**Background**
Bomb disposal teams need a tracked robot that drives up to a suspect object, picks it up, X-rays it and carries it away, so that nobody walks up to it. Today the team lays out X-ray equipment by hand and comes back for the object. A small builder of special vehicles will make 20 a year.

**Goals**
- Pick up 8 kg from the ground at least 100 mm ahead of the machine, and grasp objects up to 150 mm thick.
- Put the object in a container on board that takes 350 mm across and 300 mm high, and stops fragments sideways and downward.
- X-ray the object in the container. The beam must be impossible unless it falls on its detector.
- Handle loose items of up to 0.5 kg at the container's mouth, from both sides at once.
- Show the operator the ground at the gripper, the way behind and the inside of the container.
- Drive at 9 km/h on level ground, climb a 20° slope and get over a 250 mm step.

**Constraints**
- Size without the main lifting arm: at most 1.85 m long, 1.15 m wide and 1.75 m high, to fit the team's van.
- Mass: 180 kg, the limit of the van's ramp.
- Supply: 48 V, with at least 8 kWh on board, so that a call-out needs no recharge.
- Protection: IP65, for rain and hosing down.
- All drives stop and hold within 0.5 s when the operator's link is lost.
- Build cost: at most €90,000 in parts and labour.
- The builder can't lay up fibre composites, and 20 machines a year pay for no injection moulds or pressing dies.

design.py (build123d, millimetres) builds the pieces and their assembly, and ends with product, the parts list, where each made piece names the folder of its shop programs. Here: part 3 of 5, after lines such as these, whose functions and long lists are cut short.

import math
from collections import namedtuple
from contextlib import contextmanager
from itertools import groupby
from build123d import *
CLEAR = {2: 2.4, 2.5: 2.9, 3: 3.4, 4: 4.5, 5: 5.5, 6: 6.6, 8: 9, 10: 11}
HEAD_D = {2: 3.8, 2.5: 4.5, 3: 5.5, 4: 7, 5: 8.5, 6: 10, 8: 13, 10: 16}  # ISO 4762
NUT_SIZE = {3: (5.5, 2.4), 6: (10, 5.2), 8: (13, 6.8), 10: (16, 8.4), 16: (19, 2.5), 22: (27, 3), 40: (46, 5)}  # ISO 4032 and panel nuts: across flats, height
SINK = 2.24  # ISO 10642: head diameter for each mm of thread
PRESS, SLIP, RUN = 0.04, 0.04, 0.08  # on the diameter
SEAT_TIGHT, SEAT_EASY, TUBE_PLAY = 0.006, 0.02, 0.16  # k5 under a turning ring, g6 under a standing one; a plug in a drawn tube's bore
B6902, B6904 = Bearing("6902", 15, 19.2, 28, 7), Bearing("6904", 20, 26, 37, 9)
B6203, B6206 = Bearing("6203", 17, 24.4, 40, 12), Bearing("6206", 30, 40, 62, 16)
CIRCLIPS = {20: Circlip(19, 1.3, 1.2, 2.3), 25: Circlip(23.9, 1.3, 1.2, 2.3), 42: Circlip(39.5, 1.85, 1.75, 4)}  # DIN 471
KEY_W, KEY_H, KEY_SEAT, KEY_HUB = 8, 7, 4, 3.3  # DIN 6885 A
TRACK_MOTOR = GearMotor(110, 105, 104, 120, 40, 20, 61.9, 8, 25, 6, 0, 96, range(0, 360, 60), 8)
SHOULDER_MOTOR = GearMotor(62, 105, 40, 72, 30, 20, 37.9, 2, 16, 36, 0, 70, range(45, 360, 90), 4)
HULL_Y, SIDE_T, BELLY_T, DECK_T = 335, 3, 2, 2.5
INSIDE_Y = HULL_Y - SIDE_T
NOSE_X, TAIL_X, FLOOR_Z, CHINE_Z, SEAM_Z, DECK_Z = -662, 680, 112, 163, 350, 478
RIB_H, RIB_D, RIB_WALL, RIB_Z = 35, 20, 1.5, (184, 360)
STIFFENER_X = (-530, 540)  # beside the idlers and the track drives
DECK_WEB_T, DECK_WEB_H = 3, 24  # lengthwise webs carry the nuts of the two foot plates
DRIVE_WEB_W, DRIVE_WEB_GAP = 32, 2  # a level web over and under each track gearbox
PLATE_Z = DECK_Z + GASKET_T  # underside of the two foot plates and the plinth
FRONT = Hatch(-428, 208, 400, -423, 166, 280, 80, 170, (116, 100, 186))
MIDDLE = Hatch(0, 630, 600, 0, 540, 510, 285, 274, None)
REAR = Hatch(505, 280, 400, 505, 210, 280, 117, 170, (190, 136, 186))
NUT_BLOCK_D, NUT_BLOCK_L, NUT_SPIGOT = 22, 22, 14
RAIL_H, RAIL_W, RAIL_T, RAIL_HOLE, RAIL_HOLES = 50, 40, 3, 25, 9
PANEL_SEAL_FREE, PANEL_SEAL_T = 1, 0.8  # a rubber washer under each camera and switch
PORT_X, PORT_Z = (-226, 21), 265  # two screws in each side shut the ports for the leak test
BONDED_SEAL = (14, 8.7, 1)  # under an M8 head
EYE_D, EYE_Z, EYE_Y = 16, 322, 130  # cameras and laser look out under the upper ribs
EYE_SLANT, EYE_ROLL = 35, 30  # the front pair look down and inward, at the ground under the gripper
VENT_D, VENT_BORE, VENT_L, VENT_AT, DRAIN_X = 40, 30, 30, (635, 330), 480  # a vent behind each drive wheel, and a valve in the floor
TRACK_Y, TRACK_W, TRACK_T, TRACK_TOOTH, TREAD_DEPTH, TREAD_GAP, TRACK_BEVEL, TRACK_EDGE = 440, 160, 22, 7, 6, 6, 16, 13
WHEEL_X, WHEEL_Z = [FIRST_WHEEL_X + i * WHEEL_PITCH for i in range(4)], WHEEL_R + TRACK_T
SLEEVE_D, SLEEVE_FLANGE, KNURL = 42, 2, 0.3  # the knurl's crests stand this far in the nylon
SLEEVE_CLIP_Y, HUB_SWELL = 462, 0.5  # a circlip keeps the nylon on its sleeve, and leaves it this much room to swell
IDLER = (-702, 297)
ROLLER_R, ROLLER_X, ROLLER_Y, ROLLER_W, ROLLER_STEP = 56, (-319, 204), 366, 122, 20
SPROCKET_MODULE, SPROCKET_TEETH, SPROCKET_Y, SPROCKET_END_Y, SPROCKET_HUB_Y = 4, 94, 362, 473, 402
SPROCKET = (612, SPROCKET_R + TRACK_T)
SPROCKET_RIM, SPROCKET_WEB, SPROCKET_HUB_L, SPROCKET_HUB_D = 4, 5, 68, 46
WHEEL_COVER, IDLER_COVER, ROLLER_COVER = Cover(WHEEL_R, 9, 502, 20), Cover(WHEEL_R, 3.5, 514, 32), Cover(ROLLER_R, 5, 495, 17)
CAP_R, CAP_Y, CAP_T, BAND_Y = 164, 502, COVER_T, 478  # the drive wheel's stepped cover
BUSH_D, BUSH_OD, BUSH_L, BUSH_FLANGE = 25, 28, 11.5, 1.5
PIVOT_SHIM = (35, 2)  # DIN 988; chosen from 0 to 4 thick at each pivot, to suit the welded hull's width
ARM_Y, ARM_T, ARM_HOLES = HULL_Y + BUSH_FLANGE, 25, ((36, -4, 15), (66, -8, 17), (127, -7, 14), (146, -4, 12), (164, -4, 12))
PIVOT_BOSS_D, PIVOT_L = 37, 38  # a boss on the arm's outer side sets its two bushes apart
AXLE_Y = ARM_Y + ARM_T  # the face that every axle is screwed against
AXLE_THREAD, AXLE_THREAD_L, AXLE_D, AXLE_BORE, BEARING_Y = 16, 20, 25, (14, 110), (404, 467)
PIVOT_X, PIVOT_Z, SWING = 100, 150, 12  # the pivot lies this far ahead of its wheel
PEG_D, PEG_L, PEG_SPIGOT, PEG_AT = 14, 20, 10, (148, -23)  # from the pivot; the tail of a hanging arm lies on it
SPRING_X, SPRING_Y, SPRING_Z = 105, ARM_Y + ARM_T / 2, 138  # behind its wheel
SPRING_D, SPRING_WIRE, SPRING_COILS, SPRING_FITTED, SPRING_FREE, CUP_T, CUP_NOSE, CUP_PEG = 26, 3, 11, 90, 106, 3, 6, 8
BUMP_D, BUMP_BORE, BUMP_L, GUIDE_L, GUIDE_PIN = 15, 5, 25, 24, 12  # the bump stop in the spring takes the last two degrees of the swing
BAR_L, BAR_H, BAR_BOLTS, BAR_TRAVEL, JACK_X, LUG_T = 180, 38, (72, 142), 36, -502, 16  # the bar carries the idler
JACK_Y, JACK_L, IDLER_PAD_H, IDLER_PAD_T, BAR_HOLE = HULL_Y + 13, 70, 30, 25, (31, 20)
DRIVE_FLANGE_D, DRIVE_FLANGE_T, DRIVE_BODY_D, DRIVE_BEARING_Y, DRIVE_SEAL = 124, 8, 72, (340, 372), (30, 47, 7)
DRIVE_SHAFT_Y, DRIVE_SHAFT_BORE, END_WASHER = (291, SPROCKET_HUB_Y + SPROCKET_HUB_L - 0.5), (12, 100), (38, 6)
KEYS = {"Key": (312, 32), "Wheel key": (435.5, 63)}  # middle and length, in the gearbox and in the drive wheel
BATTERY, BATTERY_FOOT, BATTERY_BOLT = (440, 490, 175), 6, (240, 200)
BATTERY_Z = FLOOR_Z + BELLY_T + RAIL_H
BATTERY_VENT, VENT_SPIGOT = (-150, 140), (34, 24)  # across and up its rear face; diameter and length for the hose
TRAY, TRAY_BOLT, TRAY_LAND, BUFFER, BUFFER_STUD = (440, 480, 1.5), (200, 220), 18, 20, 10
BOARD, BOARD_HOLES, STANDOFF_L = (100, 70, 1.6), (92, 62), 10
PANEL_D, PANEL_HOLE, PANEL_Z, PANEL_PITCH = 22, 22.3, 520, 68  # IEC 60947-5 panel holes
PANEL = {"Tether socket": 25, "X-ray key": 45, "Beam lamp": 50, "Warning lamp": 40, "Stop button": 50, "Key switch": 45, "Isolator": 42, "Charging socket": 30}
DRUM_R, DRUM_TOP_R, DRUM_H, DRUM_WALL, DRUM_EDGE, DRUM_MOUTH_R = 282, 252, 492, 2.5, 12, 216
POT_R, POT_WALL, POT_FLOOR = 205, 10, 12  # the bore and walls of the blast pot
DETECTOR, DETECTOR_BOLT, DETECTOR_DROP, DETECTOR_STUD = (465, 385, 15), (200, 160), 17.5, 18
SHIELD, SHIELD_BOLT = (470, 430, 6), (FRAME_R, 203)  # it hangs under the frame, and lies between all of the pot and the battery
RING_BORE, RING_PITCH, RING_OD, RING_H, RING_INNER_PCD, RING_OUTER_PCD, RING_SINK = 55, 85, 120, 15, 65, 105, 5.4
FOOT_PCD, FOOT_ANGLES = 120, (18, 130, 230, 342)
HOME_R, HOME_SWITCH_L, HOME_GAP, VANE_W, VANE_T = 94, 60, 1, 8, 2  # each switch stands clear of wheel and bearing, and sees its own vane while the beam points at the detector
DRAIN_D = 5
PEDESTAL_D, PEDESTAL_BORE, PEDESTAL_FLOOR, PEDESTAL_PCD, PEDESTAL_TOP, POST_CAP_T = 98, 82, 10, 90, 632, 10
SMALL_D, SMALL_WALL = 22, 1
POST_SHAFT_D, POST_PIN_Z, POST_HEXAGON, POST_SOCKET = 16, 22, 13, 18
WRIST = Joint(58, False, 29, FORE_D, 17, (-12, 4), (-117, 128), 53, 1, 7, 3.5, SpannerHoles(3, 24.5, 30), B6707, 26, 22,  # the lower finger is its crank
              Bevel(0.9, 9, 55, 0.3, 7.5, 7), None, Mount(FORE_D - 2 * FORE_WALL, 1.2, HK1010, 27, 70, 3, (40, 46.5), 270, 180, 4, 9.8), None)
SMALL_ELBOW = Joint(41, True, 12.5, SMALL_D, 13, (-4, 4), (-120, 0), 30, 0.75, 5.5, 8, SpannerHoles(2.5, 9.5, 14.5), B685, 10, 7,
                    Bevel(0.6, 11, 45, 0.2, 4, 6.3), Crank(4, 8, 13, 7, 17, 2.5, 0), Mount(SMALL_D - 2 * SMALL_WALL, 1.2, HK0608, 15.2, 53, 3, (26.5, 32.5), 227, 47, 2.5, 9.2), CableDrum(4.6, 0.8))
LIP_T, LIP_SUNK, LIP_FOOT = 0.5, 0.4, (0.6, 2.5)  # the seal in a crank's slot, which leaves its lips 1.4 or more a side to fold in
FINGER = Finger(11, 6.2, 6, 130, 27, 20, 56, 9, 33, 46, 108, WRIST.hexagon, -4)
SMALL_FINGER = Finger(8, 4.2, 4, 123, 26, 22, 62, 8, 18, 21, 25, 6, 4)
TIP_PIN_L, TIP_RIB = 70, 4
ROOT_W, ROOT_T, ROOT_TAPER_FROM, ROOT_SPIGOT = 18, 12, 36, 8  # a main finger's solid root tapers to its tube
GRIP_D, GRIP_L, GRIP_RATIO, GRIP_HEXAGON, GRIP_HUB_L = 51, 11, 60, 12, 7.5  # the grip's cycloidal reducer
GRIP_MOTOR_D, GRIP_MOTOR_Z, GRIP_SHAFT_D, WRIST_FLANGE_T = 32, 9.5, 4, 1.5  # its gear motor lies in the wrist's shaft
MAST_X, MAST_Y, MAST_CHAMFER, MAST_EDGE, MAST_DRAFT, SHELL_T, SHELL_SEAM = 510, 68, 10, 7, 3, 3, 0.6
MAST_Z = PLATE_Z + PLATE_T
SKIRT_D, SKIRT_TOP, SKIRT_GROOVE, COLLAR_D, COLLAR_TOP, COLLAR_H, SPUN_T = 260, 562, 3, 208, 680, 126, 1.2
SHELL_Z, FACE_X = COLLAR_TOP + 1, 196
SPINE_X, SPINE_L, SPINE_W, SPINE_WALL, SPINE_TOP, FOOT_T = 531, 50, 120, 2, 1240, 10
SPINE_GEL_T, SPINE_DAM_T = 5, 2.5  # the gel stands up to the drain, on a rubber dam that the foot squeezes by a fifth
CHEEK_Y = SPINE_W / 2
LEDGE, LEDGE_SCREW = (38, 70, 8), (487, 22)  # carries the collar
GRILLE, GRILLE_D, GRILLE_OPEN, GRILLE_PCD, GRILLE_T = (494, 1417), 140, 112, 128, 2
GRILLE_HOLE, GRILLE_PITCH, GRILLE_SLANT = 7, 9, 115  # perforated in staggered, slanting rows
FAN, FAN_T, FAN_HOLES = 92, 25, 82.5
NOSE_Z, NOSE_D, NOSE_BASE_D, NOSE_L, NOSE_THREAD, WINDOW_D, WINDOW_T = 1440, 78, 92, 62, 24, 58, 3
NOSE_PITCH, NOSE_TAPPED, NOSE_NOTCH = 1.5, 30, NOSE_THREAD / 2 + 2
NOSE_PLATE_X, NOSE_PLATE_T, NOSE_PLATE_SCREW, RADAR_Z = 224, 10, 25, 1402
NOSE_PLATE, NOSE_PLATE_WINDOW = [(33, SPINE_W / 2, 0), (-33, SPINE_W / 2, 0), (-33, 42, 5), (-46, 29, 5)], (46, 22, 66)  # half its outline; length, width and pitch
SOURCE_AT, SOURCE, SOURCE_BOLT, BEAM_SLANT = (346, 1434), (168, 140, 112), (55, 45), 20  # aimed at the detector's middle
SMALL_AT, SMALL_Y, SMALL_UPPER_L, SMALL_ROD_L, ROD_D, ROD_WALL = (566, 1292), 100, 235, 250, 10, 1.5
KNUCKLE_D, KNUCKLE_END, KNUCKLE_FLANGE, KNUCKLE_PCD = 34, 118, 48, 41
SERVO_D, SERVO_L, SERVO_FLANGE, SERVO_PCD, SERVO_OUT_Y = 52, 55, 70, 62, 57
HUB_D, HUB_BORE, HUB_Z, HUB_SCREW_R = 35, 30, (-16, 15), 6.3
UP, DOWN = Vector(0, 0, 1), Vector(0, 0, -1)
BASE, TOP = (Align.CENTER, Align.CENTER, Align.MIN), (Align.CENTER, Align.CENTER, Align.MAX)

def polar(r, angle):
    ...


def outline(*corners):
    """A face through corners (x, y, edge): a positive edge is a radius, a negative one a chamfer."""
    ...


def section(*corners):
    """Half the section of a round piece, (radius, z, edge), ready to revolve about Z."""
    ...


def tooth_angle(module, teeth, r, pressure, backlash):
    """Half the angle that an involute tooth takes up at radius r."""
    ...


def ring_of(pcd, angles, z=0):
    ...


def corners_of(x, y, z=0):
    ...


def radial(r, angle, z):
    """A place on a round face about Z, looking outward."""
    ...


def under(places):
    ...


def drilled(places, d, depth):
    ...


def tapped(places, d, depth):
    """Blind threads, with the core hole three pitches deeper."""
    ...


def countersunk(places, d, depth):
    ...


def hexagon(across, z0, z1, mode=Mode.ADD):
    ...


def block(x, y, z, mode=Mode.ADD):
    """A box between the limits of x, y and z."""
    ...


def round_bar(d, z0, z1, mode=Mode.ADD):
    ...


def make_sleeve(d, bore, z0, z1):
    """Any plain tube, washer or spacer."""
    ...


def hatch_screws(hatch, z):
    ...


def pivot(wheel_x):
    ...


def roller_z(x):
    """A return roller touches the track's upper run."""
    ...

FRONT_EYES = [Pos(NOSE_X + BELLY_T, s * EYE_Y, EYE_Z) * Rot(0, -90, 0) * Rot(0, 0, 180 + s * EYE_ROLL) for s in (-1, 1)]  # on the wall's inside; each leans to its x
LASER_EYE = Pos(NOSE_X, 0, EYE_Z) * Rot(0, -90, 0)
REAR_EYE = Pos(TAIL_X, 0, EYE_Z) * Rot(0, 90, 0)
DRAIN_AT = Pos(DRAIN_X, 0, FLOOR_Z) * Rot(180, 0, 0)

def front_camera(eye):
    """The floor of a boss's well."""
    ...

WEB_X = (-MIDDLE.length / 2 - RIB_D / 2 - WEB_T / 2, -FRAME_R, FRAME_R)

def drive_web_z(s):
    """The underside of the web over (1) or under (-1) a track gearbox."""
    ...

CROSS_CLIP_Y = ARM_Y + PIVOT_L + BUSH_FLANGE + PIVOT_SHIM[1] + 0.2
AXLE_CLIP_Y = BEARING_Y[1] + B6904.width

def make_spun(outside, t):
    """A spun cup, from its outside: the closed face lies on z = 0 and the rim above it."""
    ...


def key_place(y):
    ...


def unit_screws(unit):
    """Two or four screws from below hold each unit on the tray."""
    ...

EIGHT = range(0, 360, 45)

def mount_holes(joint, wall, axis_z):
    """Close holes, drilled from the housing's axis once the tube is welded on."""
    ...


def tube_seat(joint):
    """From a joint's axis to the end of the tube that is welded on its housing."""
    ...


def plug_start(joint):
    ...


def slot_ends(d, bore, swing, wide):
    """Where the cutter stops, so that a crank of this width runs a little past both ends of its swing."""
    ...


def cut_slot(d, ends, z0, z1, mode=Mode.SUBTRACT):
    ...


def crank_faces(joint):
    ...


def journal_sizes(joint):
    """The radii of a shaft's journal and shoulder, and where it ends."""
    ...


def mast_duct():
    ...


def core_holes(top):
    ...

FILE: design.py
def make_spine_dam():
    """In the slewing wheel's recess, at its free thickness. It grips each cable, and is the floor on which the gel is poured."""
    with BuildPart() as dam:
        round_bar(PEDESTAL_D - 3, 0, SPINE_DAM_T)
        drilled(ring_of(RING_INNER_PCD, EIGHT, SPINE_DAM_T), HEAD_D[5] + 1, SPINE_DAM_T)
        core_holes(SPINE_DAM_T)
    return dam.part


def make_vane(angle):
    """Under two of the mast foot's screws, at this angle to each side; its tongue is the only steel that comes near its home switch."""
    (x, y), tongue = polar(FOOT_PCD / 2, angle), VANE_W / 2
    half = [(HOME_R + VANE_W / 2, tongue, 1), (x + 8, tongue, 4), (x + 8, y + 8, 5), (x - 7, y + 8, 5)]
    with BuildPart() as vane:
        extrude(outline(*half, *((a, -b, r) for a, b, r in half[::-1])), VANE_T, dir=UP)
        drilled([Pos(x, s * y, VANE_T) for s in (-1, 1)], CLEAR[6], VANE_T)
    return vane.part


def make_spine_gel():
    """Poured round the cables, it shuts the way from the mast into the hull."""
    top = FOOT_T + SPINE_GEL_T
    with BuildPart() as gel:
        with BuildSketch(Plane.XY.offset(FOOT_T)), Locations((SPINE_X - MAST_X, 0)):
            RectangleRounded(SPINE_L - 2 * SPINE_WALL, SPINE_W - 2 * SPINE_WALL, 1)
        extrude(amount=SPINE_GEL_T)
        extrude(mast_duct(), FOOT_T)
        core_holes(top)
    return gel.part


def make_ledge():
    with BuildPart() as ledge:
        Box(*LEDGE, align=TOP)
        drilled([Pos(0, s * LEDGE_SCREW[1]) for s in (-1, 1)], 5, LEDGE[2])
    return ledge.part


def make_skirt():
    """The fixed ring over the slewing gears."""
    with BuildPart() as skirt:
        add(make_spun([(0, 0), (SKIRT_D / 2, 0, 6), (SKIRT_D / 2, SKIRT_TOP - MAST_Z + SKIRT_GROOVE)], SPUN_T))
        round_bar(COLLAR_D + 3, 0, SPUN_T, Mode.SUBTRACT)
        drilled([radial(SKIRT_D / 2, 270, SKIRT_TOP - MAST_Z - DRAIN_D / 2)], DRAIN_D, 2 * SPUN_T)
    return skirt.part


def make_collar():
    with BuildPart() as collar:
        add(make_spun([(0, 0), (COLLAR_D / 2, 0, 6), (COLLAR_D / 2, COLLAR_H)], SPUN_T))
        with BuildSketch(), Locations((SPINE_X - MAST_X, 0)):
            RectangleRounded(SPINE_L + 0.6, SPINE_W + 0.6, 3)
        extrude(amount=SPUN_T, mode=Mode.SUBTRACT)
        drilled([Pos(LEDGE_SCREW[0] - MAST_X, s * LEDGE_SCREW[1], SPUN_T) for s in (-1, 1)], CLEAR[5], SPUN_T)
    return collar.part


def make_grille():
    steps = range(-GRILLE_OPEN // GRILLE_PITCH, GRILLE_OPEN // GRILLE_PITCH)
    grid = [Vector(polar(i * GRILLE_PITCH, GRILLE_SLANT)) + Vector(polar(j * GRILLE_PITCH, GRILLE_SLANT + 60)) for i in steps for j in steps]
    with BuildPart() as grille:
        with BuildSketch():
            Circle(GRILLE_D / 2)
            with Locations(*(p for p in grid if p.length < (GRILLE_OPEN - GRILLE_HOLE) / 2)):
                Circle(GRILLE_HOLE / 2, mode=Mode.SUBTRACT)
        extrude(amount=GRILLE_T)
        drilled(ring_of(GRILLE_PCD, range(0, 360, 90), GRILLE_T), CLEAR[3], GRILLE_T)
    return grille.part


def make_grille_ring():
    with BuildPart() as ring:
        add(make_sleeve(GRILLE_D, GRILLE_OPEN + 2, 0, GRILLE_T))
        drilled(ring_of(GRILLE_PCD, range(0, 360, 90), GRILLE_T), CLEAR[3], GRILLE_T)
    return ring.part


def make_nose_plate():
    """Across the cheeks; z points forward and x up."""
    with BuildPart() as plate:
        with BuildSketch():
            add(outline(*NOSE_PLATE, *((x, -y, r) for x, y, r in NOSE_PLATE[::-1])))
            with GridLocations(0, NOSE_PLATE_WINDOW[2], 1, 2):
                RectangleRounded(*NOSE_PLATE_WINDOW[:2], 5, mode=Mode.SUBTRACT)
        extrude(amount=-NOSE_PLATE_T)
        drilled([Pos()], NOSE_THREAD, NOSE_PLATE_T)
        drilled([Pos(RADAR_Z - NOSE_Z, s * 22) for s in (-1, 1)], CLEAR[3], NOSE_PLATE_T)
        tapped([Pos(x * NOSE_PLATE_SCREW, s * CHEEK_Y, -NOSE_PLATE_T / 2) * Rot(-90 * s, 0, 0) for x in (-1, 1) for s in (-1, 1)], 4, 10)
    return plate.part


NOSE_NECK = NOSE_PLATE_X - FACE_X + 0.5  # from the back of the nose to its plate
NOSE_CAMERA_Z = NOSE_L - 9


def make_nose():
    thread, neck, window = NOSE_THREAD / 2, NOSE_THREAD / 2 + 1.5, WINDOW_D / 2 + 0.1
    with BuildPart() as nose:
        revolve(section((7.5, -NOSE_NECK - NOSE_PLATE_T), (thread, -NOSE_NECK - NOSE_PLATE_T, -1.2), (thread, -NOSE_NECK - 3), (thread - 1.2, -NOSE_NECK - 3), (thread - 1.2, -NOSE_NECK),
                        (neck, -NOSE_NECK), (neck, 0), (NOSE_BASE_D / 2, 0), (NOSE_BASE_D / 2, 14, 10), (NOSE_D / 2, 24, 10), (NOSE_D / 2, NOSE_L, 8),
                        (window, NOSE_L), (window, NOSE_L - WINDOW_T - 1), (window - 4, NOSE_L - WINDOW_T - 1), (window - 4, NOSE_CAMERA_Z),
                        (EYE_D / 2, NOSE_CAMERA_Z), (EYE_D / 2, NOSE_CAMERA_Z - NOSE_TAPPED), (7.5, NOSE_CAMERA_Z - NOSE_TAPPED)))
    return nose.part


# ================================================================ small arms
KNUCKLE_FLANGE_T, TUBE_TAIL = 4, 10  # the tube ends this far behind the shoulder's axis
TUBE_SLOT, TUBE_SCREW_AT, TUBE_NUT_T = 6, 7.5, 7  # its tail is slotted to slide over the cables; the clamping screw stands ahead of the slot


def make_knuckle():
    """On the shoulder actuator; the tube goes in from +x."""
    r, flange, face = KNUCKLE_D / 2, KNUCKLE_FLANGE / 2, SERVO_OUT_Y + KNUCKLE_FLANGE_T
    with BuildPart() as knuckle:
        revolve(section((0, SERVO_OUT_Y), (flange, SERVO_OUT_Y, -0.5), (flange, face), (r, face), (r, KNUCKLE_END, 5), (0, KNUCKLE_END)))
        drilled([radial(r, 0, SMALL_Y)], SMALL_D + RUN, r + TUBE_TAIL)
        drilled(under([Pos(0, 0, SERVO_OUT_Y)]), 8, SMALL_Y - SERVO_OUT_Y)
        countersunk([Pos(TUBE_SCREW_AT, 0, KNUCKLE_END)], 4, KNUCKLE_END - SMALL_Y)
        drilled(ring_of(KNUCKLE_PCD, range(45, 360, 90), face), CLEAR[3], KNUCKLE_FLANGE_T)
    return knuckle.part


def tail_slot():
    with BuildSketch(Plane.YZ) as slot, Locations((0, -TUBE_TAIL)):
        SlotCenterToCenter(2 * TUBE_TAIL, TUBE_SLOT, rotation=90)
    return slot.sketch


def make_small_tube():
    with BuildPart() as tube:
        add(make_sleeve(SMALL_D, SMALL_D - 2 * SMALL_WALL, -TUBE_TAIL, SMALL_UPPER_L - tube_seat(SMALL_ELBOW)))
        extrude(tail_slot(), SMALL_D, both=True, mode=Mode.SUBTRACT)
        drilled([radial(SMALL_D / 2, 0, TUBE_SCREW_AT)], CLEAR[4], SMALL_D)
        mount_holes(SMALL_ELBOW, SMALL_WALL, SMALL_UPPER_L)
    return tube.part


def make_tube_nut():
    """Bonded in the small tube's tail, on +x; the screw draws it and the tube's wall against the knuckle."""
    r = SMALL_D / 2 - SMALL_WALL - SLIP
    with BuildPart() as nut:
        round_bar(2 * r, -TUBE_TAIL, KNUCKLE_D / 2)
        block((-r, r - TUBE_NUT_T), (-r, r), (-TUBE_TAIL, KNUCKLE_D / 2), Mode.SUBTRACT)
        drilled([radial(r, 0, TUBE_SCREW_AT)], 4, TUBE_NUT_T)
    return nut.part


ROD_SEAT = HUB_D / 2 - 1


def make_rod():
    return make_sleeve(ROD_D, ROD_D - 2 * ROD_WALL, plug_start(SMALL_ELBOW), SMALL_ROD_L - ROD_SEAT)


HUB_FLOOR = SMALL_FINGER.z + SMALL_FINGER.d / 2
HUB_SLOT, HUB_SET_Z = (HUB_FLOOR - SMALL_FINGER.d - 0.5, HUB_FLOOR), -9
HUB_SLOT_ENDS = slot_ends(HUB_D, HUB_BORE, (-46, 46), SMALL_FINGER.d)


def hub_screws():
    return ring_of(2 * HUB_SCREW_R, (SMALL_FINGER.spread + 90, SMALL_FINGER.spread + 270), HUB_Z[1])


def make_hub():
    """A small gripper's cup; the rod comes from -x and the fixed finger is screwed to its floor."""
    r, bore, inlet = HUB_D / 2, HUB_BORE / 2, Pos(-HUB_D / 2, 0) * Rot(0, -90, 0)
    with BuildPart() as hub:
        revolve(section((bore, HUB_Z[0], -0.3), (r, HUB_Z[0], 1.5), (r, HUB_Z[1], 2.5), (0, HUB_Z[1]), (0, HUB_FLOOR), (bore, HUB_FLOOR)))
        cut_slot(HUB_D, HUB_SLOT_ENDS, *HUB_SLOT)
        drilled([inlet], ROD_D + 0.1, r - ROD_SEAT)
        drilled([inlet], 5, r)
        drilled([radial(r, 180, HUB_SET_Z)], 3, r)
        countersunk(hub_screws(), 2.5, HUB_Z[1] - HUB_FLOOR)
    return hub.part

# ================================================================ bought parts
def make_screw(kind, d, length):
    """ISO 4762 cap, ISO 7380 button, ISO 10642 countersunk, ISO 4026 set and ISO 4017 hexagon screws."""
    r, shank = d / 2, [(0, -length), (d / 2, -length, -min(0.12 * d, 0.6))]
    button = {3: 5.7, 4: 7.6, 5: 9.5, 6: 10.5, 8: 14}.get(d, 0) / 2
    head, top = {
        "cap": ([(r, 0), (HEAD_D[d] / 2, 0), (HEAD_D[d] / 2, d, -0.1 * d)], d),
        "button": ([(r, 0), (button, 0), (button, 0.3 * d, 0.25 * d), (0.42 * d, 0.55 * d)], 0.55 * d),
        "sunk": ([(r, r - SINK * r), (SINK * r, 0)], 0),
        "set": ([(r, 0)], 0),
        "hexagon": ([(r, 0)], 0),
    }[kind]
    with BuildPart() as screw:
        revolve(section(*shank, *head, (0, top)))
        if kind == "hexagon":
            hexagon(NUT_SIZE[d][0], 0, 0.64 * d)
        else:
            hexagon({"cap": 0.8, "set": 0.5}.get(kind, 0.62) * d, top - 0.4 * d, top, Mode.SUBTRACT)
    return screw.part


def make_nut(d):
    across, height = NUT_SIZE[d]
    with BuildPart() as nut:
        hexagon(across, 0, height)
        round_bar(d, 0, height, Mode.SUBTRACT)
    return nut.part


def make_dowel(d, length):
    with BuildPart() as pin:
        revolve(section((0, 0), (d / 2, 0, -0.1 * d), (d / 2, length, -0.1 * d), (0, length)))
    return pin.part


def make_inner_ring(bearing):
    return make_sleeve(bearing.ring, bearing.bore, 0, bearing.width)


def make_outer_ring(bearing):
    return make_sleeve(bearing.od, bearing.ring + 0.1, 0, bearing.width)


def make_needle_cup(needle):
    with BuildPart() as cup:
        Cylinder(needle.od / 2, needle.width)
        fillet(cup.edges().filter_by(GeomType.CIRCLE), 0.8 * needle.wall)  # drawn and rolled over
        Cylinder(needle.od / 2 - needle.wall, needle.width - 2 * needle.wall, mode=Mode.SUBTRACT)
        Cylinder(needle.bore / 2 + 0.2 * needle.d, needle.width, mode=Mode.SUBTRACT)  # the lips keep the cage in
    return Pos(0, 0, needle.width / 2) * cup.part


def make_needles(needle):
    middle, room = (needle.bore + needle.d) / 2, needle.width - 2 * needle.wall
    with BuildPart() as needles:
        Cylinder(middle + 0.25 * needle.d, room - 0.2)  # the cage
        Cylinder(middle - 0.2 * needle.d, room, mode=Mode.SUBTRACT)
        with PolarLocations(middle, needle.count):
            Cylinder(needle.d / 2 - 0.01, room - 0.4 * needle.d - 0.6)
    return Pos(0, 0, needle.width / 2) * needles.part


def make_shim(needle):
    return make_sleeve(needle.shim_d, needle.bore + 0.1, 0, needle.shim_t)


def make_circlip(d):
    size = CIRCLIPS[d]
    inner = size.groove / 2
    with BuildPart() as clip:
        with BuildSketch():
            with Locations((0, 0.5)):
                Circle(inner + size.wide)
            with Locations((0, 1.3 - inner - size.wide)):
                RectangleRounded(12, size.wide + 3.2, 1.5)
            Circle(inner, mode=Mode.SUBTRACT)
            Rectangle(3.6, d, align=(Align.CENTER, Align.MAX), mode=Mode.SUBTRACT)
        extrude(amount=size.t)
    return clip.part


def make_bump_stop():
    r, bore = BUMP_D / 2, 0.96 * BUMP_BORE / 2  # stretched over its pin
    with BuildPart() as stop:
        revolve(section((bore, 0), (r, 0), (r, BUMP_L, 3), (bore, BUMP_L)))
    return stop.part


def make_key(name):
    with BuildPart() as key:
        with BuildSketch():
            SlotOverall(KEYS[name][1], KEY_W)
        extrude(amount=KEY_H)
    return key.part


def make_bush():
    with BuildPart() as bush:
        revolve(section(((BUSH_D + 0.12) / 2, BUSH_FLANGE), (17.5, BUSH_FLANGE), (17.5, 0), (BUSH_OD / 2 + PRESS, 0), (BUSH_OD / 2 + PRESS, BUSH_FLANGE - BUSH_L, -0.5), ((BUSH_D + 0.12) / 2, BUSH_FLANGE - BUSH_L)))
    return bush.part


def make_shaft_seal():
    r, od, w = DRIVE_SEAL[0] / 2, DRIVE_SEAL[1] / 2 + 0.1, DRIVE_SEAL[2]
    with BuildPart() as seal:
        revolve(section((od, 0, -0.5), (od, w), (r + 1.5, w), (r + 1.4, w - 2), (r, 2), (r + 1.6, 0.4), (r + 3, 1.5), (r + 3, w - 2), (od - 2.3, w - 2), (od - 2.3, 0)))
    return seal.part


def make_o_ring(bore, cord):
    with BuildPart() as ring:
        Torus((bore + cord) / 2, cord / 2)
    return ring.part


def make_slew_ring(outer):
    p, c, h = RING_PITCH / 2, RING_H / 2, 4.2
    with BuildPart() as ring:
        if outer:
            revolve(section((p + 0.25, 0), (RING_OD / 2, 0, -0.75), (RING_OD / 2, RING_H, -0.75), (p + 0.25, RING_H), (p + 0.25, c + h), (p + 0.25 + h, c), (p + 0.25, c - h)))
            drilled(ring_of(RING_OUTER_PCD, EIGHT, RING_H), CLEAR[5], RING_H)
            drilled(ring_of(RING_OUTER_PCD, EIGHT, RING_H), 9.5, RING_SINK)
        else:
            revolve(section((RING_BORE / 2, 0, -0.75), (p - 0.25, 0), (p - 0.25, c - h), (p, c - h), (p + h, c), (p, c + h), (p - 0.25, c + h), (p - 0.25, RING_H), (RING_BORE / 2, RING_H, -0.75)))
            drilled(ring_of(RING_INNER_PCD, EIGHT, RING_H), 5, RING_H)
    return ring.part


MOTOR_FLANGE_T = 8  # the shoulder's gearbox has a square flange


def output_size(motor):
    """Diameter and depth of the part of the output that lies in the gearbox."""
    return (46, 44) if motor is TRACK_MOTOR else (1.3 * motor.shaft_d, motor.gear / 4)


def make_gearbox(motor):
    """Its face is z = 0 and the motor hangs below."""
    d, depth = output_size(motor)
    with BuildPart() as box:
        revolve(section((0, -motor.gear), (motor.d / 2, -motor.gear, -0.03 * motor.d), (motor.d / 2, 0), (motor.boss_d / 2, 0), (motor.boss_d / 2, motor.boss_h, -0.3), (0, motor.boss_h)))
        round_bar(d + 0.1, -depth, motor.boss_h, Mode.SUBTRACT)
        if motor is SHOULDER_MOTOR:
            extrude(outline(*((*polar(motor.d / math.sqrt(2) + 0.2, a), -6) for a in motor.angles)), MOTOR_FLANGE_T, dir=DOWN)
            round_bar(d + 0.1, -depth, 0, Mode.SUBTRACT)
            drilled(ring_of(motor.pcd, motor.angles), CLEAR[motor.screw], MOTOR_FLANGE_T)
        elif motor.screw:
            drilled(ring_of(motor.pcd, motor.angles), motor.screw, 2.5 * motor.screw)
    return box.part


def make_motor_part(motor, part):
    """The motor, its brake or its encoder."""
    lengths = {"motor": motor.motor, "brake": motor.brake, "encoder": motor.encoder}
    top = -motor.gear - sum(list(lengths.values())[: list(lengths).index(part)])
    r = motor.motor_d / 2 * {"motor": 1, "brake": 0.94, "encoder": 0.8}[part]
    with BuildPart() as can:
        revolve(section((0, top), (r, top, -0.05 * r), (r, top - lengths[part], -0.05 * r), (0, top - lengths[part])))
    return can.part


def make_motor_output(motor):
    d, depth = output_size(motor)
    r = motor.shaft_d / 2
    with BuildPart() as output:
        if motor is TRACK_MOTOR:  # hollow, with a keyway
            round_bar(d, -depth, motor.shaft_l)
            round_bar(motor.shaft_d, 2 - depth, motor.shaft_l, Mode.SUBTRACT)
            block((0, r + KEY_HUB), (-KEY_W / 2, KEY_W / 2), (2 - depth, motor.shaft_l), Mode.SUBTRACT)
        else:
            revolve(section((0, -depth), (d / 2, -depth), (d / 2, motor.boss_h), (r, motor.boss_h), (r, motor.shaft_l, -0.3), (0, motor.shaft_l)))
            if motor.flat:
                block((r - motor.flat, r), (-r, r), (motor.boss_h + 0.5, motor.shaft_l), Mode.SUBTRACT)
            else:
                drilled([radial(r, 0, POST_PIN_Z)], 6, 2 * r)
    return output.part


def bevel_point(bevel, teeth, height, scale=1):
    """Radius and z of a point on the back cone, so many modules over the pitch cone; the apex is the origin."""
    mate = bevel.pinion + bevel.wheel - teeth
    cone = math.atan2(teeth, mate)
    return scale * bevel.module * (teeth / 2 + height * math.cos(cone)), scale * bevel.module * (mate / 2 - height * math.sin(cone))


def bevel_toe(bevel):
    return 1 - bevel.face / (bevel.module * math.hypot(bevel.pinion, bevel.wheel) / 2)


def bevel_shift(bevel, teeth):
    return bevel.shift if teeth == bevel.pinion else -bevel.shift


def cut_bevel_teeth(bevel, teeth):
    """Straight stub teeth of 25 degrees, with a gap on +x."""
    virtual = teeth * math.hypot(bevel.pinion, bevel.wheel) / (bevel.pinion + bevel.wheel - teeth)
    shift, pressure, flank = bevel_shift(bevel, teeth), math.radians(25), []
    for height in (-1.05, -0.45, 0, 0.45, 1):
        r = bevel.module * (virtual / 2 + shift + height)
        turn = math.pi / virtual - tooth_angle(bevel.module, virtual, r, pressure, (0.08 - 2 * shift * math.tan(pressure)) * bevel.module)
        x, z = bevel_point(bevel, teeth, r * math.cos(turn) / bevel.module - virtual / 2)
        flank.append(Vector(x, r * math.sin(turn), z))
    x, z = bevel_point(bevel, teeth, shift + 1.1)
    heel = [*flank, Vector(x, 0, z), *(Vector(p.X, -p.Y, p.Z) for p in flank[::-1])]
    gap = Solid.make_loft([Wire.make_polygon([p * f for p in heel]) for f in (bevel_toe(bevel) - 0.01, 1.01)], ruled=True)
    with PolarLocations(0, teeth):
        add(gap, mode=Mode.SUBTRACT)


def bevel_rim(bevel, teeth):
    toe, shift = bevel_toe(bevel), bevel_shift(bevel, teeth)
    return [bevel_point(bevel, teeth, shift + height, at) for height, at in ((-1.3, toe), (0.85, toe), (0.85, 1), (-1.3, 1))]


def make_bevel_wheel(joint):
    rim, back, face_z = bevel_rim(joint.bevel, joint.bevel.wheel), joint.bevel.back, crank_faces(joint)[1]
    boss = rim[0][0] - 1.5 * joint.bevel.module
    with BuildPart() as wheel:
        revolve(section((0, face_z), (boss, face_z), (boss, rim[0][1]), *rim, (rim[3][0], back, -0.3), (0, back)))
        cut_bevel_teeth(joint.bevel, joint.bevel.wheel)
        hexagon(joint.hexagon, face_z, back, Mode.SUBTRACT)
    return wheel.part


def make_bevel_pinion(joint, motor):
    """One piece with its journal. The collar bears on a shim, which is chosen to set the mesh."""
    bevel, mount = joint.bevel, joint.mount
    rim, journal, face = bevel_rim(bevel, bevel.pinion), (mount.needle.bore - SEAT_EASY / 2) / 2, mount.front - mount.needle.shim_t
    collar, end = max(rim[3][0], journal + 1.25), mount.back - (motor.boss_h + 0.5 if motor.flat else 0)
    neck = [(rim[3][0], face - 0.7), (collar, face - 0.7)] if collar > rim[3][0] else []
    with BuildPart() as pinion:
        revolve(section((0, rim[0][1]), *rim, *neck, (collar, face), (journal, face), (journal, end, -0.3), (0, end)))
        cut_bevel_teeth(bevel, bevel.pinion)
        if motor.flat:
            with BuildSketch(Plane.XY.offset(end)):
                Circle(motor.shaft_d / 2)
                with Locations((motor.shaft_d - motor.flat, 0)):
                    Rectangle(motor.shaft_d, motor.shaft_d, mode=Mode.SUBTRACT)
            extrude(amount=motor.boss_h - motor.shaft_l, mode=Mode.SUBTRACT)
        else:
            hexagon(POST_HEXAGON, end - POST_SOCKET, end, Mode.SUBTRACT)
    return pinion.part


GRIP_FACE = FINGER.z - ROOT_T / 2 - LIP_T - 0.1  # the reducer's face, clear of the seal's lip
GRIP_HUB_END, GRIP_RING, GRIP_CAM = crank_faces(WRIST)[0] + GRIP_HUB_L, 39.4, (38, GRIP_FACE - GRIP_L + 1, GRIP_FACE - 2.3)


def make_grip_case():
    """The reducer's carrier: its hub reaches through both fingers into the wrist's shaft, and its spigot runs in the cap's bearing."""
    (journal, shoulder, end), (cam, low, high), r, hub = journal_sizes(WRIST), GRIP_CAM, GRIP_RING / 2 - 0.05, GRIP_HEXAGON / 2 + 1
    with BuildPart() as case:
        revolve(section((0, low - 1.5), (journal - 2, low - 1.5), (journal - 2, -end), (journal, -end, -0.4), (journal, -WRIST.seat), (shoulder, -WRIST.seat), (shoulder, GRIP_FACE - GRIP_L),
                        (r, GRIP_FACE - GRIP_L), (r, GRIP_FACE - 1.5), (hub, GRIP_FACE - 1.5), (hub, GRIP_HUB_END - GRIP_HUB_L), (0, GRIP_HUB_END - GRIP_HUB_L)))
        hexagon(GRIP_HEXAGON - SLIP, GRIP_HUB_END - GRIP_HUB_L, GRIP_HUB_END)
        round_bar(cam + 0.1, low - 0.05, high + 0.05, Mode.SUBTRACT)
        round_bar(GRIP_SHAFT_D + 2.1, high, GRIP_HUB_END, Mode.SUBTRACT)
    return case.part


def make_grip_output():
    """The reducer's ring, which carries the upper finger."""
    with BuildPart() as output:
        revolve(section((0, GRIP_FACE), (GRIP_D / 2, GRIP_FACE, -0.5), (GRIP_D / 2, GRIP_FACE - GRIP_L, -0.5), (GRIP_RING / 2, GRIP_FACE - GRIP_L), (GRIP_RING / 2, GRIP_FACE - 1.45), (0, GRIP_FACE - 1.45)))
        hexagon(FINGER.hexagon + PRESS / 2, GRIP_FACE, FINGER.z - 0.2)
        round_bar(GRIP_HEXAGON + 2.1, GRIP_FACE - GRIP_L, 0, Mode.SUBTRACT)
    return output.part


def grip_spindle():
    """The section of the gear motor's shaft, at the motor's boss."""
    with BuildSketch(Plane.XY.offset(GRIP_HUB_END + 0.5)) as spindle:
        Circle(GRIP_SHAFT_D / 2)
        with Locations((GRIP_SHAFT_D - 0.5, 0)):
            Rectangle(GRIP_SHAFT_D, GRIP_SHAFT_D, mode=Mode.SUBTRACT)
    return spindle.sketch


def make_grip_input():
    with BuildPart() as cam:
        round_bar(*GRIP_CAM)
        round_bar(GRIP_SHAFT_D + 2, GRIP_CAM[2], GRIP_HUB_END)
        extrude(grip_spindle(), -GRIP_HUB_L - 1, mode=Mode.SUBTRACT)
    return cam.part


def make_grip_motor():
    """Its hexagon boss takes its torque to the wrist's shaft."""
    with BuildPart() as motor:
        revolve(section((0, GRIP_MOTOR_Z), (GRIP_MOTOR_D / 2, GRIP_MOTOR_Z, -0.6), (GRIP_MOTOR_D / 2, journal_sizes(WRIST)[2], -0.6), (0, journal_sizes(WRIST)[2])))
        hexagon(GRIP_HEXAGON - SLIP, GRIP_HUB_END + 0.5, GRIP_MOTOR_Z)
        round_bar(GRIP_SHAFT_D + 1.1, GRIP_HUB_END, GRIP_MOTOR_Z + 3, Mode.SUBTRACT)
    return motor.part


def make_grip_motor_output():
    with BuildPart() as output:
        round_bar(GRIP_SHAFT_D + 1, GRIP_HUB_END + 0.5, GRIP_MOTOR_Z + 3)
        extrude(grip_spindle(), -GRIP_HUB_L)
    return output.part


def make_servo_case():
    with BuildPart() as case:
        revolve(section((4, CHEEK_Y - SERVO_L), (SERVO_D / 2, CHEEK_Y - SERVO_L, -2), (SERVO_D / 2, CHEEK_Y - 8), (SERVO_FLANGE / 2, CHEEK_Y - 8), (SERVO_FLANGE / 2, CHEEK_Y),
                        (KNUCKLE_FLANGE / 2 + 0.2, CHEEK_Y), (KNUCKLE_FLANGE / 2 + 0.2, SERVO_OUT_Y - 10), (4, SERVO_OUT_Y - 10)))
        drilled(ring_of(SERVO_PCD, range(45, 360, 90), CHEEK_Y), 3, 8)
    return case.part


def make_servo_output():
    with BuildPart() as output:
        add(make_sleeve(KNUCKLE_FLANGE + 0.3, 8, SERVO_OUT_Y - 10, SERVO_OUT_Y))
        drilled(ring_of(KNUCKLE_PCD, range(45, 360, 90), SERVO_OUT_Y), 3, 8)
    return output.part


def make_micro_case():
    with BuildPart() as case:
        revolve(section((0, HUB_Z[0]), (HUB_BORE / 2 - 0.02, HUB_Z[0], -0.3), (HUB_BORE / 2 - 0.02, -1, -0.5), (6.05, -1), (6.05, -6), (0, -6)))
    return case.part


def make_micro_output():
    with BuildPart() as output:
        round_bar(12, -6, 0)
        hexagon(SMALL_FINGER.hexagon + PRESS / 2, 0, SMALL_FINGER.z - 0.2)
        round_bar(SMALL_FINGER.hexagon - 0.1, 0, HUB_FLOOR - 0.5)
    return output.part


def make_finger_tip(finger):
    """Ribbed, so that it bites on what hangs between the fingers."""
    r, bore = finger.tip_d / 2, 0.94 * finger.pin / 2  # stretched over its pin
    ribs = [corner for z in range(TIP_RIB, finger.tip - TIP_RIB, TIP_RIB) for corner in ((r, z - 0.5), (r - 0.5, z), (r, z + 0.5))]
    with BuildPart() as tip:
        revolve(section((bore, 0), (r, 0), *ribs, (r, finger.tip, 3), (0, finger.tip), (0, finger.tip - 2), (bore, finger.tip - 2)))
    return tip.part


def make_battery():
    """It is hoisted by eye bolts in the four threads that carry the tray."""
    length, width, height = BATTERY
    with BuildPart() as battery:
        Box(*BATTERY, align=BASE)
        fillet(battery.edges().filter_by(Axis.Z), 10)
        Box(2 * BATTERY_BOLT[0] + 36, width - 40, BATTERY_FOOT, align=BASE)
        drilled(corners_of(*BATTERY_BOLT, BATTERY_FOOT), CLEAR[8], BATTERY_FOOT)
        drilled(corners_of(*TRAY_BOLT, height), 6, 20)
        with Locations(*(Pos(length / 2, y, height - 40) * Rot(0, 90, 0) for y in (120, 170))):
            Cylinder(11, 14, align=BASE)  # terminals
        with Locations(Pos(length / 2, *BATTERY_VENT) * Rot(0, 90, 0)):
            Cylinder(VENT_SPIGOT[0] / 2, VENT_SPIGOT[1], align=BASE)  # the outlet of its burst disc
    return battery.part


def make_buffer():
    with BuildPart() as buffer:
        round_bar(BUFFER, 0, BUFFER)
        round_bar(6, -BUFFER_STUD, BUFFER + BUFFER_STUD)
    return buffer.part


def make_unit(unit):
    with BuildPart() as case:
        Box(unit.length, unit.width, unit.height, align=BASE)
        fillet(case.edges().filter_by(Axis.Z), 4)
        if unit.fins:
            with Locations((0, 0, unit.height)), GridLocations(unit.length / (unit.fins + 1), 0, unit.fins, 1):
                Box(7, unit.width, 10, align=TOP, mode=Mode.SUBTRACT)
        drilled(under(unit_screws(unit)), 4, 8)
    return case.part


def make_standoff():
    with BuildPart() as standoff:
        hexagon(5.5, 0, STANDOFF_L)
        round_bar(3, -6, 0)
        drilled([Pos(0, 0, STANDOFF_L)], 3, 6)
    return standoff.part


def make_detector():
    with BuildPart() as panel:
        Box(*DETECTOR, align=BASE)
        fillet(panel.edges().filter_by(Axis.Z), 12)
        drilled(under(corners_of(*DETECTOR_BOLT)), 4, 8)
    return panel.part


def make_shield():
    """The blast pot's laminate, which stops what comes through the pot's floor."""
    with BuildPart() as shield:
        Box(*SHIELD, align=TOP)
        fillet(shield.edges().filter_by(Axis.Z), 12)
        drilled(corners_of(*SHIELD_BOLT), CLEAR[8], SHIELD[2])
        drilled(corners_of(*DETECTOR_BOLT), CLEAR[4], SHIELD[2])
    return shield.part


def make_blast_pot():
    """Open at the top; wall and floor are one laminate of polyethylene fibre, which stops fragments and lets X-rays through."""
    r = POT_R + POT_WALL
    with BuildPart() as pot:
        revolve(section((0, 0), (r, 0, 2), (r, DRUM_H - 1, -1), (POT_R, DRUM_H - 1, -1), (POT_R, POT_FLOOR), (0, POT_FLOOR)))
    return pot.part


def make_panel_device(d, length, *head):
    """A threaded barrel behind the panel, and its head in front."""
    with BuildPart() as device:
        revolve(section((0, -length), (d / 2 - 1.5, -length, -1), (d / 2 - 1.5, -20), (d / 2, -20), (d / 2, 0), *head, (0, head[-1][1])))
    return device.part


def make_camera():
    return make_panel_device(EYE_D, 45, (10, 0), (10, 2, -0.8), (6, 2), (6, 1.2))


def make_vent_valve():
    """Its membrane lets air through and keeps water out; a rush of gas lifts it. The slots under its cap are its outlet."""
    r, spigot, cap, high = VENT_D / 2, VENT_SPIGOT[0] / 2, VENT_D / 2 + 5, 13
    with BuildPart() as valve:
        revolve(section((VENT_BORE / 2, -VENT_L), (spigot, -VENT_L, -1), (spigot, -12), (r, -12), (r, 0), (cap, 0), (cap, high, 3), (0, high), (0, high - 2), (VENT_BORE / 2, high - 2)))
        with Locations((0, 0, high / 2)), PolarLocations(cap - 3, 6):
            Box(6, 14, 6, mode=Mode.SUBTRACT)
    return valve.part


def make_drain_valve():
    return make_panel_device(EYE_D, 22, (11, 0), (11, 5, 3))


def make_stop_button():
    return make_panel_device(PANEL_D, PANEL["Stop button"], (14.75, 0), (14.75, 11), (9, 11), (9, 25), (20, 25, 2), (20, 39, 8))


def make_key_switch():
    return make_panel_device(PANEL_D, PANEL["Key switch"], (14.75, 0), (14.75, 11, -1), (9, 11), (9, 15, -1))


def make_lamp(name):
    return make_panel_device(PANEL_D, PANEL[name], (14.5, 0), (14.5, 13, 5))


def make_socket(name):
    return make_panel_device(PANEL_D, PANEL[name], (15, 0), (15, 3), (13, 3), (13, 16, -1.5))


ISOLATOR_NECK = 14


def make_isolator():
    """Its body lies behind the panel; its key comes out when it is off."""
    with BuildPart() as isolator:
        revolve(section((0, -PANEL["Isolator"]), (23, -PANEL["Isolator"], -2), (23, 0, -2), (PANEL_D / 2, 0), (PANEL_D / 2, ISOLATOR_NECK, -1), (6, ISOLATOR_NECK), (6, 24), (0, 24)))
        block((-9, 9), (-3, 3), (20, 38))
    return isolator.part


def make_home_switch():
    with BuildPart() as switch:
        revolve(section((0, -HOME_SWITCH_L), (4, -HOME_SWITCH_L, -0.5), (4, 0, -0.5), (0, 0)))
    return switch.part


def make_window():
    with BuildPart() as window:
        round_bar(WINDOW_D, 0, WINDOW_T)
    return window.part


def make_source():
    """Tube and generator in a shielded oil tank; y is up, the port looks down at the drum, the cooler lies between the fans: one blows in, one out."""
    length, height, width = SOURCE
    with BuildPart() as source:
        Box(*SOURCE)
        fillet(source.edges().filter_by(Axis.Z), 16)
        with Locations(*corners_of(*SOURCE_BOLT)):
            Cylinder(8, SPINE_W)
        with Locations(Pos(-45, 12 - height / 2) * Rot(0, 0, -BEAM_SLANT) * Rot(90, 0, 0)):
            Cone(30, 22, 26, align=BASE)  # collimator
        for y in range(-54, 28, 8):
            block((length / 2, length / 2 + 104), (y - 1, y + 1), (-29, 29))
        drilled(corners_of(*SOURCE_BOLT, CHEEK_Y) + under(corners_of(*SOURCE_BOLT, -CHEEK_Y)), 5, 13)
    return source.part


def make_fan():
    with BuildPart() as fan:
        with BuildSketch():
            RectangleRounded(FAN, FAN, 5)
            Circle(FAN / 2 - 2, mode=Mode.SUBTRACT)
            Circle(17)
            with PolarLocations(30, 7):
                Rectangle(34, 2, rotation=25)
        extrude(amount=-FAN_T)
        drilled(corners_of(FAN_HOLES / 2, FAN_HOLES / 2), 4, FAN_T)
    return fan.part


def make_radar():
    with BuildPart() as radar:
        Box(34, 60, 10, align=BASE)
        drilled(under([Pos(0, s * 22) for s in (-1, 1)]), 3, 7.5)
    return radar.part


def make_antenna():
    with BuildPart() as puck:
        revolve(section((0, 0), (24, 0), (24, 14, 6), (0, 14)))
    return puck.part


# ================================================================ where each copy stands, what it moves with, and when it goes in
PLACES, BODIES, JOINS, ORDER = {}, {"hull": []}, [], [[]]
JOINTS, STOPS, COUPLES, SPRINGS, BENDS, DRIVES, TOOLS = [], [], [], [], [], [], []
SIDES = {-1: "left", 1: "right"}
FLIP, ALONG = Rot(180, 0, 0), Rot(0, 90, 0)  # ALONG turns a tube's z to its link's x, with its x to the left side
SCREW_NAME = {"cap": "Cap screw", "button": "Button screw", "sunk": "Countersunk screw", "set": "Set screw", "hexagon": "Hexagon bolt", "black": "Deck screw"}


def point(place, x=0, y=0, z=0):
    return [round(v, 4) for v in (place * Pos(x, y, z)).position]


def way(place, x=0, y=0, z=1):
    return [round(v, 6) for v in (place * Pos(x, y, z)).position - place.position]


def across(side, x, z, y=0):
    """On one side of the robot, with z outward."""
    return Plane((x, side * y, z), x_dir=(1, 0, 0), z_dir=(0, side, 0)).location


def upright(side, x, z, y, thickness):
    """For a flat piece that is the same on both sides: y is up, and it reaches outward from this y."""
    return across(-1, x, z, y if side < 0 else -y - thickness)


def link(at, rise):
    """On a pitch axis, with x along a link that rises so much toward the front; a turn about z raises it."""
    ahead, up = polar(1, rise)
    return Plane(at, x_dir=(-ahead, 0, up), z_dir=(0, 1, 0)).location


def copy(piece, place, body="hull", **joins):
    """One copy; joins such as weld="Deck-1" name what holds it."""
    PLACES.setdefault(piece, []).append(place)
    name = f"{piece}-{len(PLACES[piece])}"
    BODIES.setdefault(body, []).append(name)
    for how, others in joins.items():
        join(name, others, how)
    return name


def join(name, others, how):
    JOINS.extend([name, other, how] for other in ([others] if isinstance(others, str) else others))


def put(names, towards=None, travel=0, **more):
    step = {"put": [names] if isinstance(names, str) else list(names), **more}
    ORDER[-1].append({**step, "from": list(towards), "travel": travel} if towards else step)
    return names


def fit(piece, place, travel, body="hull", **joins):
    """A copy that goes in along its own z; a negative travel brings it from below."""
    return put(copy(piece, place, body, **joins), way(place, z=math.copysign(1, travel)), abs(travel))


def fit_all(piece, places, travel, body="hull", **joins):
    """Copies that go in side by side."""
    names = [copy(piece, place, body, **joins) for place in places]
    for towards, together in groupby(zip(names, places), lambda pair: way(pair[1], z=math.copysign(1, travel))):
        put([name for name, _ in together], towards, abs(travel))
    return names


def screws(kind, d, length, frame, places, body="hull"):
    """Every screw, nut, axle and threaded cap goes in with medium threadlocker, which also seals the holes that go through; at ABS it is a grade for plastics."""
    return fit_all(f"{SCREW_NAME[kind]} M{d}x{length}", [frame * p for p in places], length + 2, body)


@contextmanager
def built_aside(name, towards=None, travel=0, **more):
    """Its steps are done on the bench, and the whole then goes in."""
    ORDER.append([])
    yield
    steps = ORDER.pop()
    ORDER[-1].append({"group": name, "steps": steps})
    put("@" + name, towards, travel, **more)


def hinge(name, on, moves, place, span=None, **more):
    JOINTS.append({"name": name, "type": "hinge", "on": on, "moves": moves, "at": point(place), "axis": way(place), **({"range": list(span)} if span else {}), **more})


def drive(joint, by, rated, peak, speed, brake=True):
    DRIVES.append({"joint": joint, "by": list(by), "rated": rated, "peak": peak, "speed": speed, "brake": brake})


def bearing(size, place, travel, shaft, housing):
    """Shaft and housing are each the copy that the ring is pressed to, if any, and its body."""
    inner = copy(f"Inner ring {size.name}", place, shaft[1], press=shaft[0] or [])
    outer = copy(f"Outer ring {size.name}", place, housing[1], press=housing[0] or [])
    put([inner, outer], way(place, z=math.copysign(1, travel)), abs(travel))
    return inner, outer


def gear_motor(label, case_place, output_place, body, output_body):
    parts = [copy(f"{label} {part}", case_place, body) for part in ("gearbox", "motor", "brake", "encoder")]
    return [*parts, copy(f"{label} output", output_place, output_body)]


# ---------------------------------------------------------------- hull and running gear
def lay_hull():
    belly = put(copy("Belly", Pos()))
    put([copy("Camera boss", eye * Rot(0, EYE_SLANT, 0), weld=belly) for eye in FRONT_EYES], (1, 0, 0), 30)
    rails = []
    for s in (-1, 1):
        place = Plane((s * (BATTERY_BOLT[0] - RAIL_W / 2 - 2), 0, BATTERY_Z), x_dir=(s, 0, 0), z_dir=(0, s, 0)).location
        with built_aside(f"battery rail {s + 2}", UP, 300):
            rails.append(put(copy("Battery rail", place, weld=belly)))
            fit_all("Nut block", [Pos(s * BATTERY_BOLT[0], j * BATTERY_BOLT[1], BATTERY_Z) for j in (-1, 1)], -20, weld=rails[-1])
    with built_aside("deck", UP, 200):
        deck = put(copy("Deck", Pos(), weld=belly))
        nuts = fit_all("Deck nut", [p for hatch in (FRONT, MIDDLE, REAR) for p in hatch_screws(hatch, PLATE_Z)], -20, weld=deck)
        coaming = []
        for s in (-1, 1):
            coaming.append(put(copy("Coaming", Plane((0, 0, DECK_Z), x_dir=(0, s, 0), z_dir=(s, 0, 0)).location, weld=[deck, *coaming]), UP, 20))
        ribs = put([copy("Rib", across(-1, s * MIDDLE.length / 2, DECK_Z - DECK_T - RIB_H / 2), weld=deck) for s in (-1, 1)], DOWN, 50)
        for piece, hatch, rib, four in (("Front deck web", FRONT, ribs[0], nuts[:4]), ("Rear deck web", REAR, ribs[1], nuts[-4:])):
            beside = hatch.screw_y + (NUT_BLOCK_D + DECK_WEB_T) / 2
            put([copy(piece, across(-1, 0, 0, -s * beside), weld=[deck, rib, *four[k::2]]) for k, s in enumerate(SIDES)], DOWN, 50)
    for s, x in ((-1, NOSE_X), (1, TAIL_X)):
        ribs = ribs + put([copy("Rib", across(-1, x + s * RIB_D / 2, z), weld=belly) for z in RIB_Z], (s, 0, 0), 50)
    sides = []
    for s in SIDES:
        with built_aside(f"{SIDES[s]} side", (0, s, 0), 90):
            side = put(copy("Hull side", upright(s, 0, 0, INSIDE_Y, SIDE_T), weld=[belly, deck, *rails, *ribs]))
            fit_all("Stop peg", [across(s, pivot(x)[0] + PEG_AT[0], PIVOT_Z + PEG_AT[1], HULL_Y) for x in WHEEL_X], 20, weld=side)
            fit_all("Roller boss", [across(s, x, roller_z(x), HULL_Y) for x in ROLLER_X], 20, weld=side)
            seats = [Pos(x + SPRING_X, s * HULL_Y, SPRING_Z + SPRING_FITTED + CUP_T) * Rot(0, 0, 90 - 90 * s) for x in WHEEL_X]
            put([copy("Spring seat", place, weld=side) for place in seats], (0, s, 0), 20)
            pad = fit("Idler pad", across(s, *IDLER, INSIDE_Y - IDLER_PAD_T), -20, weld=[side, belly])
            stiffeners = put([copy("Stiffener", Pos(x, s * (INSIDE_Y - RIB_H / 2)), weld=[side, belly, deck]) for x in STIFFENER_X], (0, -s, 0), 20)
            join(stiffeners[0], pad, "weld")
            webs = [Plane((x, s * INSIDE_Y, 0), x_dir=(0, -s, 0), z_dir=(-s, 0, 0)).location for x in WEB_X]
            put([copy("Hull web", place, weld=[side, belly, deck]) for place in webs], (0, -s, 0), 20)
            for piece, level in (("Lower drive web", -1), ("Upper drive web", 1)):
                put(copy(piece, Pos(0, s * (INSIDE_Y - DRIVE_WEB_W / 2), drive_web_z(level)), weld=[side, stiffeners[1], belly]), (0, -s, 0), 40)
            put(copy("Jack lug", Pos(JACK_X, s * JACK_Y, IDLER[1]) * ALONG, weld=side), (0, s, 0), 20)
        sides.append(side)
    fit_all("Cross tube", [across(-1, *pivot(x)) for x in WHEEL_X], 760, glue=sides)
    for s in SIDES:
        ports = [across(s, x, PORT_Z, HULL_Y) for x in PORT_X]
        fit_all("Bonded seal M8", ports, 10)
        screws("black", 8, 12, Pos(), [port * Pos(0, 0, BONDED_SEAL[2]) for port in ports])
        for port in ports:
            put(copy("Nut M8", port * Pos(0, 0, -SIDE_T) * FLIP), path=[[0, -s * 120, 0], [0, 0, 240]])
        lay_fitting("Vent valve", VENT_D, across(s, *VENT_AT, HULL_Y), SIDE_T, [[0, -s * 260, 0], [REAR.open_x - VENT_AT[0], 0, 0], [0, 0, 200]])
    lay_fitting("Drain valve", EYE_D, DRAIN_AT, BELLY_T, [[0, 0, 400]])
    for piece, place, hatch in (("Laser ranger", LASER_EYE, FRONT), ("Camera", REAR_EYE, REAR)):
        lay_fitting(piece, EYE_D, place, BELLY_T, [[hatch.open_x - place.position.X, 0, 0], [0, 0, 200]])
    for eye in FRONT_EYES:
        fit("Panel seal 16", front_camera(eye), 30)
        fit("Camera", front_camera(eye) * Pos(0, 0, PANEL_SEAL_T), 70)


def lay_fitting(piece, d, place, wall, nut_path):
    """Through a wall of the hull on a rubber washer; its nut comes in by a hatch."""
    fit(f"Panel seal {d}", place, 10)
    fit(piece, place * Pos(0, 0, PANEL_SEAL_T), 60)
    put(copy(f"Panel nut M{d}", place * Pos(0, 0, -wall) * FLIP), path=nut_path)


def lay_track_drive(s):
    side, body, axis = SIDES[s], f"{SIDES[s]} drive wheel", across(s, *SPROCKET)
    at = lambda y: axis * Pos(0, 0, y)
    through_hatch = [[0, -s * 50, 0], [0, 0, 60], [-560, 0, 0], [0, -s * 80, 0], [0, 0, 340]]
    motor = put(gear_motor("Track", at(INSIDE_Y), at(INSIDE_Y), "hull", body), path=through_hatch)
    with built_aside(f"{side} drive bearing", way(axis), 80):
        housing = put(copy("Drive housing", axis))
        with built_aside(f"{side} drive shaft", way(axis, z=-1), 120):
            shaft = put(copy("Drive shaft", axis, body))
            for y, travel in zip(DRIVE_BEARING_Y, (-60, 80)):
                bearing(B6206, at(y), travel, (shaft, body), (housing, "hull"))
        fit("Shaft seal", at(SPROCKET_HUB_Y - 2 - DRIVE_SEAL[2]), 60, press=housing)
        for key, (y, _) in KEYS.items():
            fit(key, axis * key_place(y), 10, body, press=shaft)
    screws("cap", 8, 25, axis, ring_of(TRACK_MOTOR.pcd, TRACK_MOTOR.angles, HULL_Y + DRIVE_FLANGE_T))
    sprocket = fit("Drive wheel", axis, 120, body)
    fit("End washer", at(SPROCKET_HUB_Y + SPROCKET_HUB_L), 10, body)
    screws("hexagon", 10, 25, at(SPROCKET_HUB_Y + SPROCKET_HUB_L + END_WASHER[1]), [Pos()], body)
    fit("Drive wheel cover", at(CAP_Y) * FLIP, -60, body, glue=sprocket)
    hinge(f"{side} track", "hull", body, across(-1, *SPROCKET, -s * TRACK_Y))
    drive(f"{side} track", (motor[0], motor[-1]), 72, 200, 900)
    return sprocket

def lay_wheel(s, name, piece, cover, at, carrier):
    """A wheel or roller with its axle, its two bearings and its cover."""
    axis, shape = across(s, *at), {"Wheel cover": WHEEL_COVER, "Idler cover": IDLER_COVER, "Roller cover": ROLLER_COVER}[cover]
    axle = fit("Axle", axis, 30, carrier)
    with built_aside(name, way(axis), 130):
        wheel = put(copy(piece, axis, name))
        sleeve = fit("Hub sleeve", axis, -110, name, press=wheel)
        fit(f"Circlip {SLEEVE_D}", axis * Pos(0, 0, SLEEVE_CLIP_Y), 35, name, snap=sleeve)
        for y, travel in zip(BEARING_Y, (-50, 40)):
            bearing(B6904, axis * Pos(0, 0, y), travel, (None, carrier), (sleeve, name))
        if shape is IDLER_COVER:
            fit("Idler disc", axis, -10, name, glue=wheel)
    put(copy("Circlip 20", axis * Pos(0, 0, AXLE_CLIP_Y), carrier, snap=axle), way(axis), 30)
    fit(cover, axis * Pos(0, 0, shape.face_y) * FLIP, -30, name, glue=wheel)
    hinge(name, carrier, name, across(-1, *at, -s * TRACK_Y))
    return name, wheel


def lay_suspension(s, k, x):
    """A wheel rises 17 on its spring (200 to 650 N) and 4 more on the bump stop (3500 N); the peg only holds it as it hangs."""
    arm_body, axis = f"{SIDES[s]} swing arm {k}", across(s, *pivot(x))
    low, high = Pos(x + SPRING_X, s * SPRING_Y, SPRING_Z), Pos(x + SPRING_X, s * SPRING_Y, SPRING_Z + SPRING_FITTED)
    guide = fit("Spring guide", high * Pos(0, 0, CUP_T) * FLIP, 10)
    bump = fit("Bump stop", high * FLIP * Pos(0, 0, GUIDE_L), 15, press=guide)
    spring = put(copy("Spring", low, arm_body), DOWN, 55)
    with built_aside(arm_body, way(axis), PIVOT_L + 20):
        arm = put(copy("Swing arm" if s < 0 else "Right swing arm", axis * Pos(0, 0, ARM_Y), arm_body))
        fit_all("Bush", [axis * Pos(0, 0, ARM_Y) * FLIP, axis * Pos(0, 0, ARM_Y + PIVOT_L)], 15, arm_body, press=arm)
        cup = fit("Spring cup", low * Pos(0, 0, -CUP_T), 10, arm_body)
    fit("Shim 25", axis * Pos(0, 0, CROSS_CLIP_Y - PIVOT_SHIM[1]), 15)
    put(copy("Circlip 25", axis * Pos(0, 0, CROSS_CLIP_Y), snap=f"Cross tube-{k}"), way(axis), 15)
    SPRINGS.append({"copy": spring, "from": [arm_body, point(low)], "to": ["hull", point(high)]})
    hinge(arm_body, "hull", arm_body, across(-1, *pivot(x), -s * SPRING_Y), (0, SWING))
    STOPS.append({"joint": arm_body, "at": 0, "between": [arm, f"Stop peg-{k + (4 if s > 0 else 0)}"]})
    STOPS.append({"joint": arm_body, "at": SWING, "between": [cup, bump]})
    BENDS.append([bump, cup])
    return lay_wheel(s, f"{SIDES[s]} road wheel {k}", "Wheel", "Wheel cover", (x, WHEEL_Z), arm_body)


def lay_running_gear(s):
    sprocket, side = lay_track_drive(s), SIDES[s]
    put(copy("Idler bar", upright(s, *IDLER, HULL_Y, AXLE_Y - HULL_Y)), (0, s, 0), 40)
    bolts = [across(s, IDLER[0] + x, IDLER[1], AXLE_Y) for x in BAR_BOLTS]
    fit_all("Washer M10", bolts, 10)
    screws("hexagon", 10, 45, Pos(), [p * Pos(0, 0, 2) for p in bolts])
    jack = Pos(IDLER[0] + BAR_L, s * JACK_Y, IDLER[1]) * ALONG
    with built_aside(f"{side} jack screw", way(jack), 40):
        put(copy(f"Hexagon bolt M10x{JACK_L}", jack * Pos(0, 0, JACK_L)))
        fit("Nut M10", Pos(JACK_X + LUG_T, s * JACK_Y, IDLER[1]) * ALONG, -JACK_L)
    wheels = [lay_suspension(s, k, x) for k, x in enumerate(WHEEL_X, 1)]
    wheels.append(lay_wheel(s, f"{side} idler", "Wheel", "Idler cover", IDLER, "hull"))
    wheels += [lay_wheel(s, f"{side} roller {k}", "Return roller", "Roller cover", (x, roller_z(x)), "hull") for k, x in enumerate(ROLLER_X, 1)]
    track = put(copy("Track", across(-1, 0, 0, -s * TRACK_Y)), in_place="wound")  # the endless track is levered over the wheels with its idler slid back
    COUPLES.extend({"follows": name, "drive": f"{side} track", "between": [wheel, sprocket], "belt": track} for name, wheel in wheels)
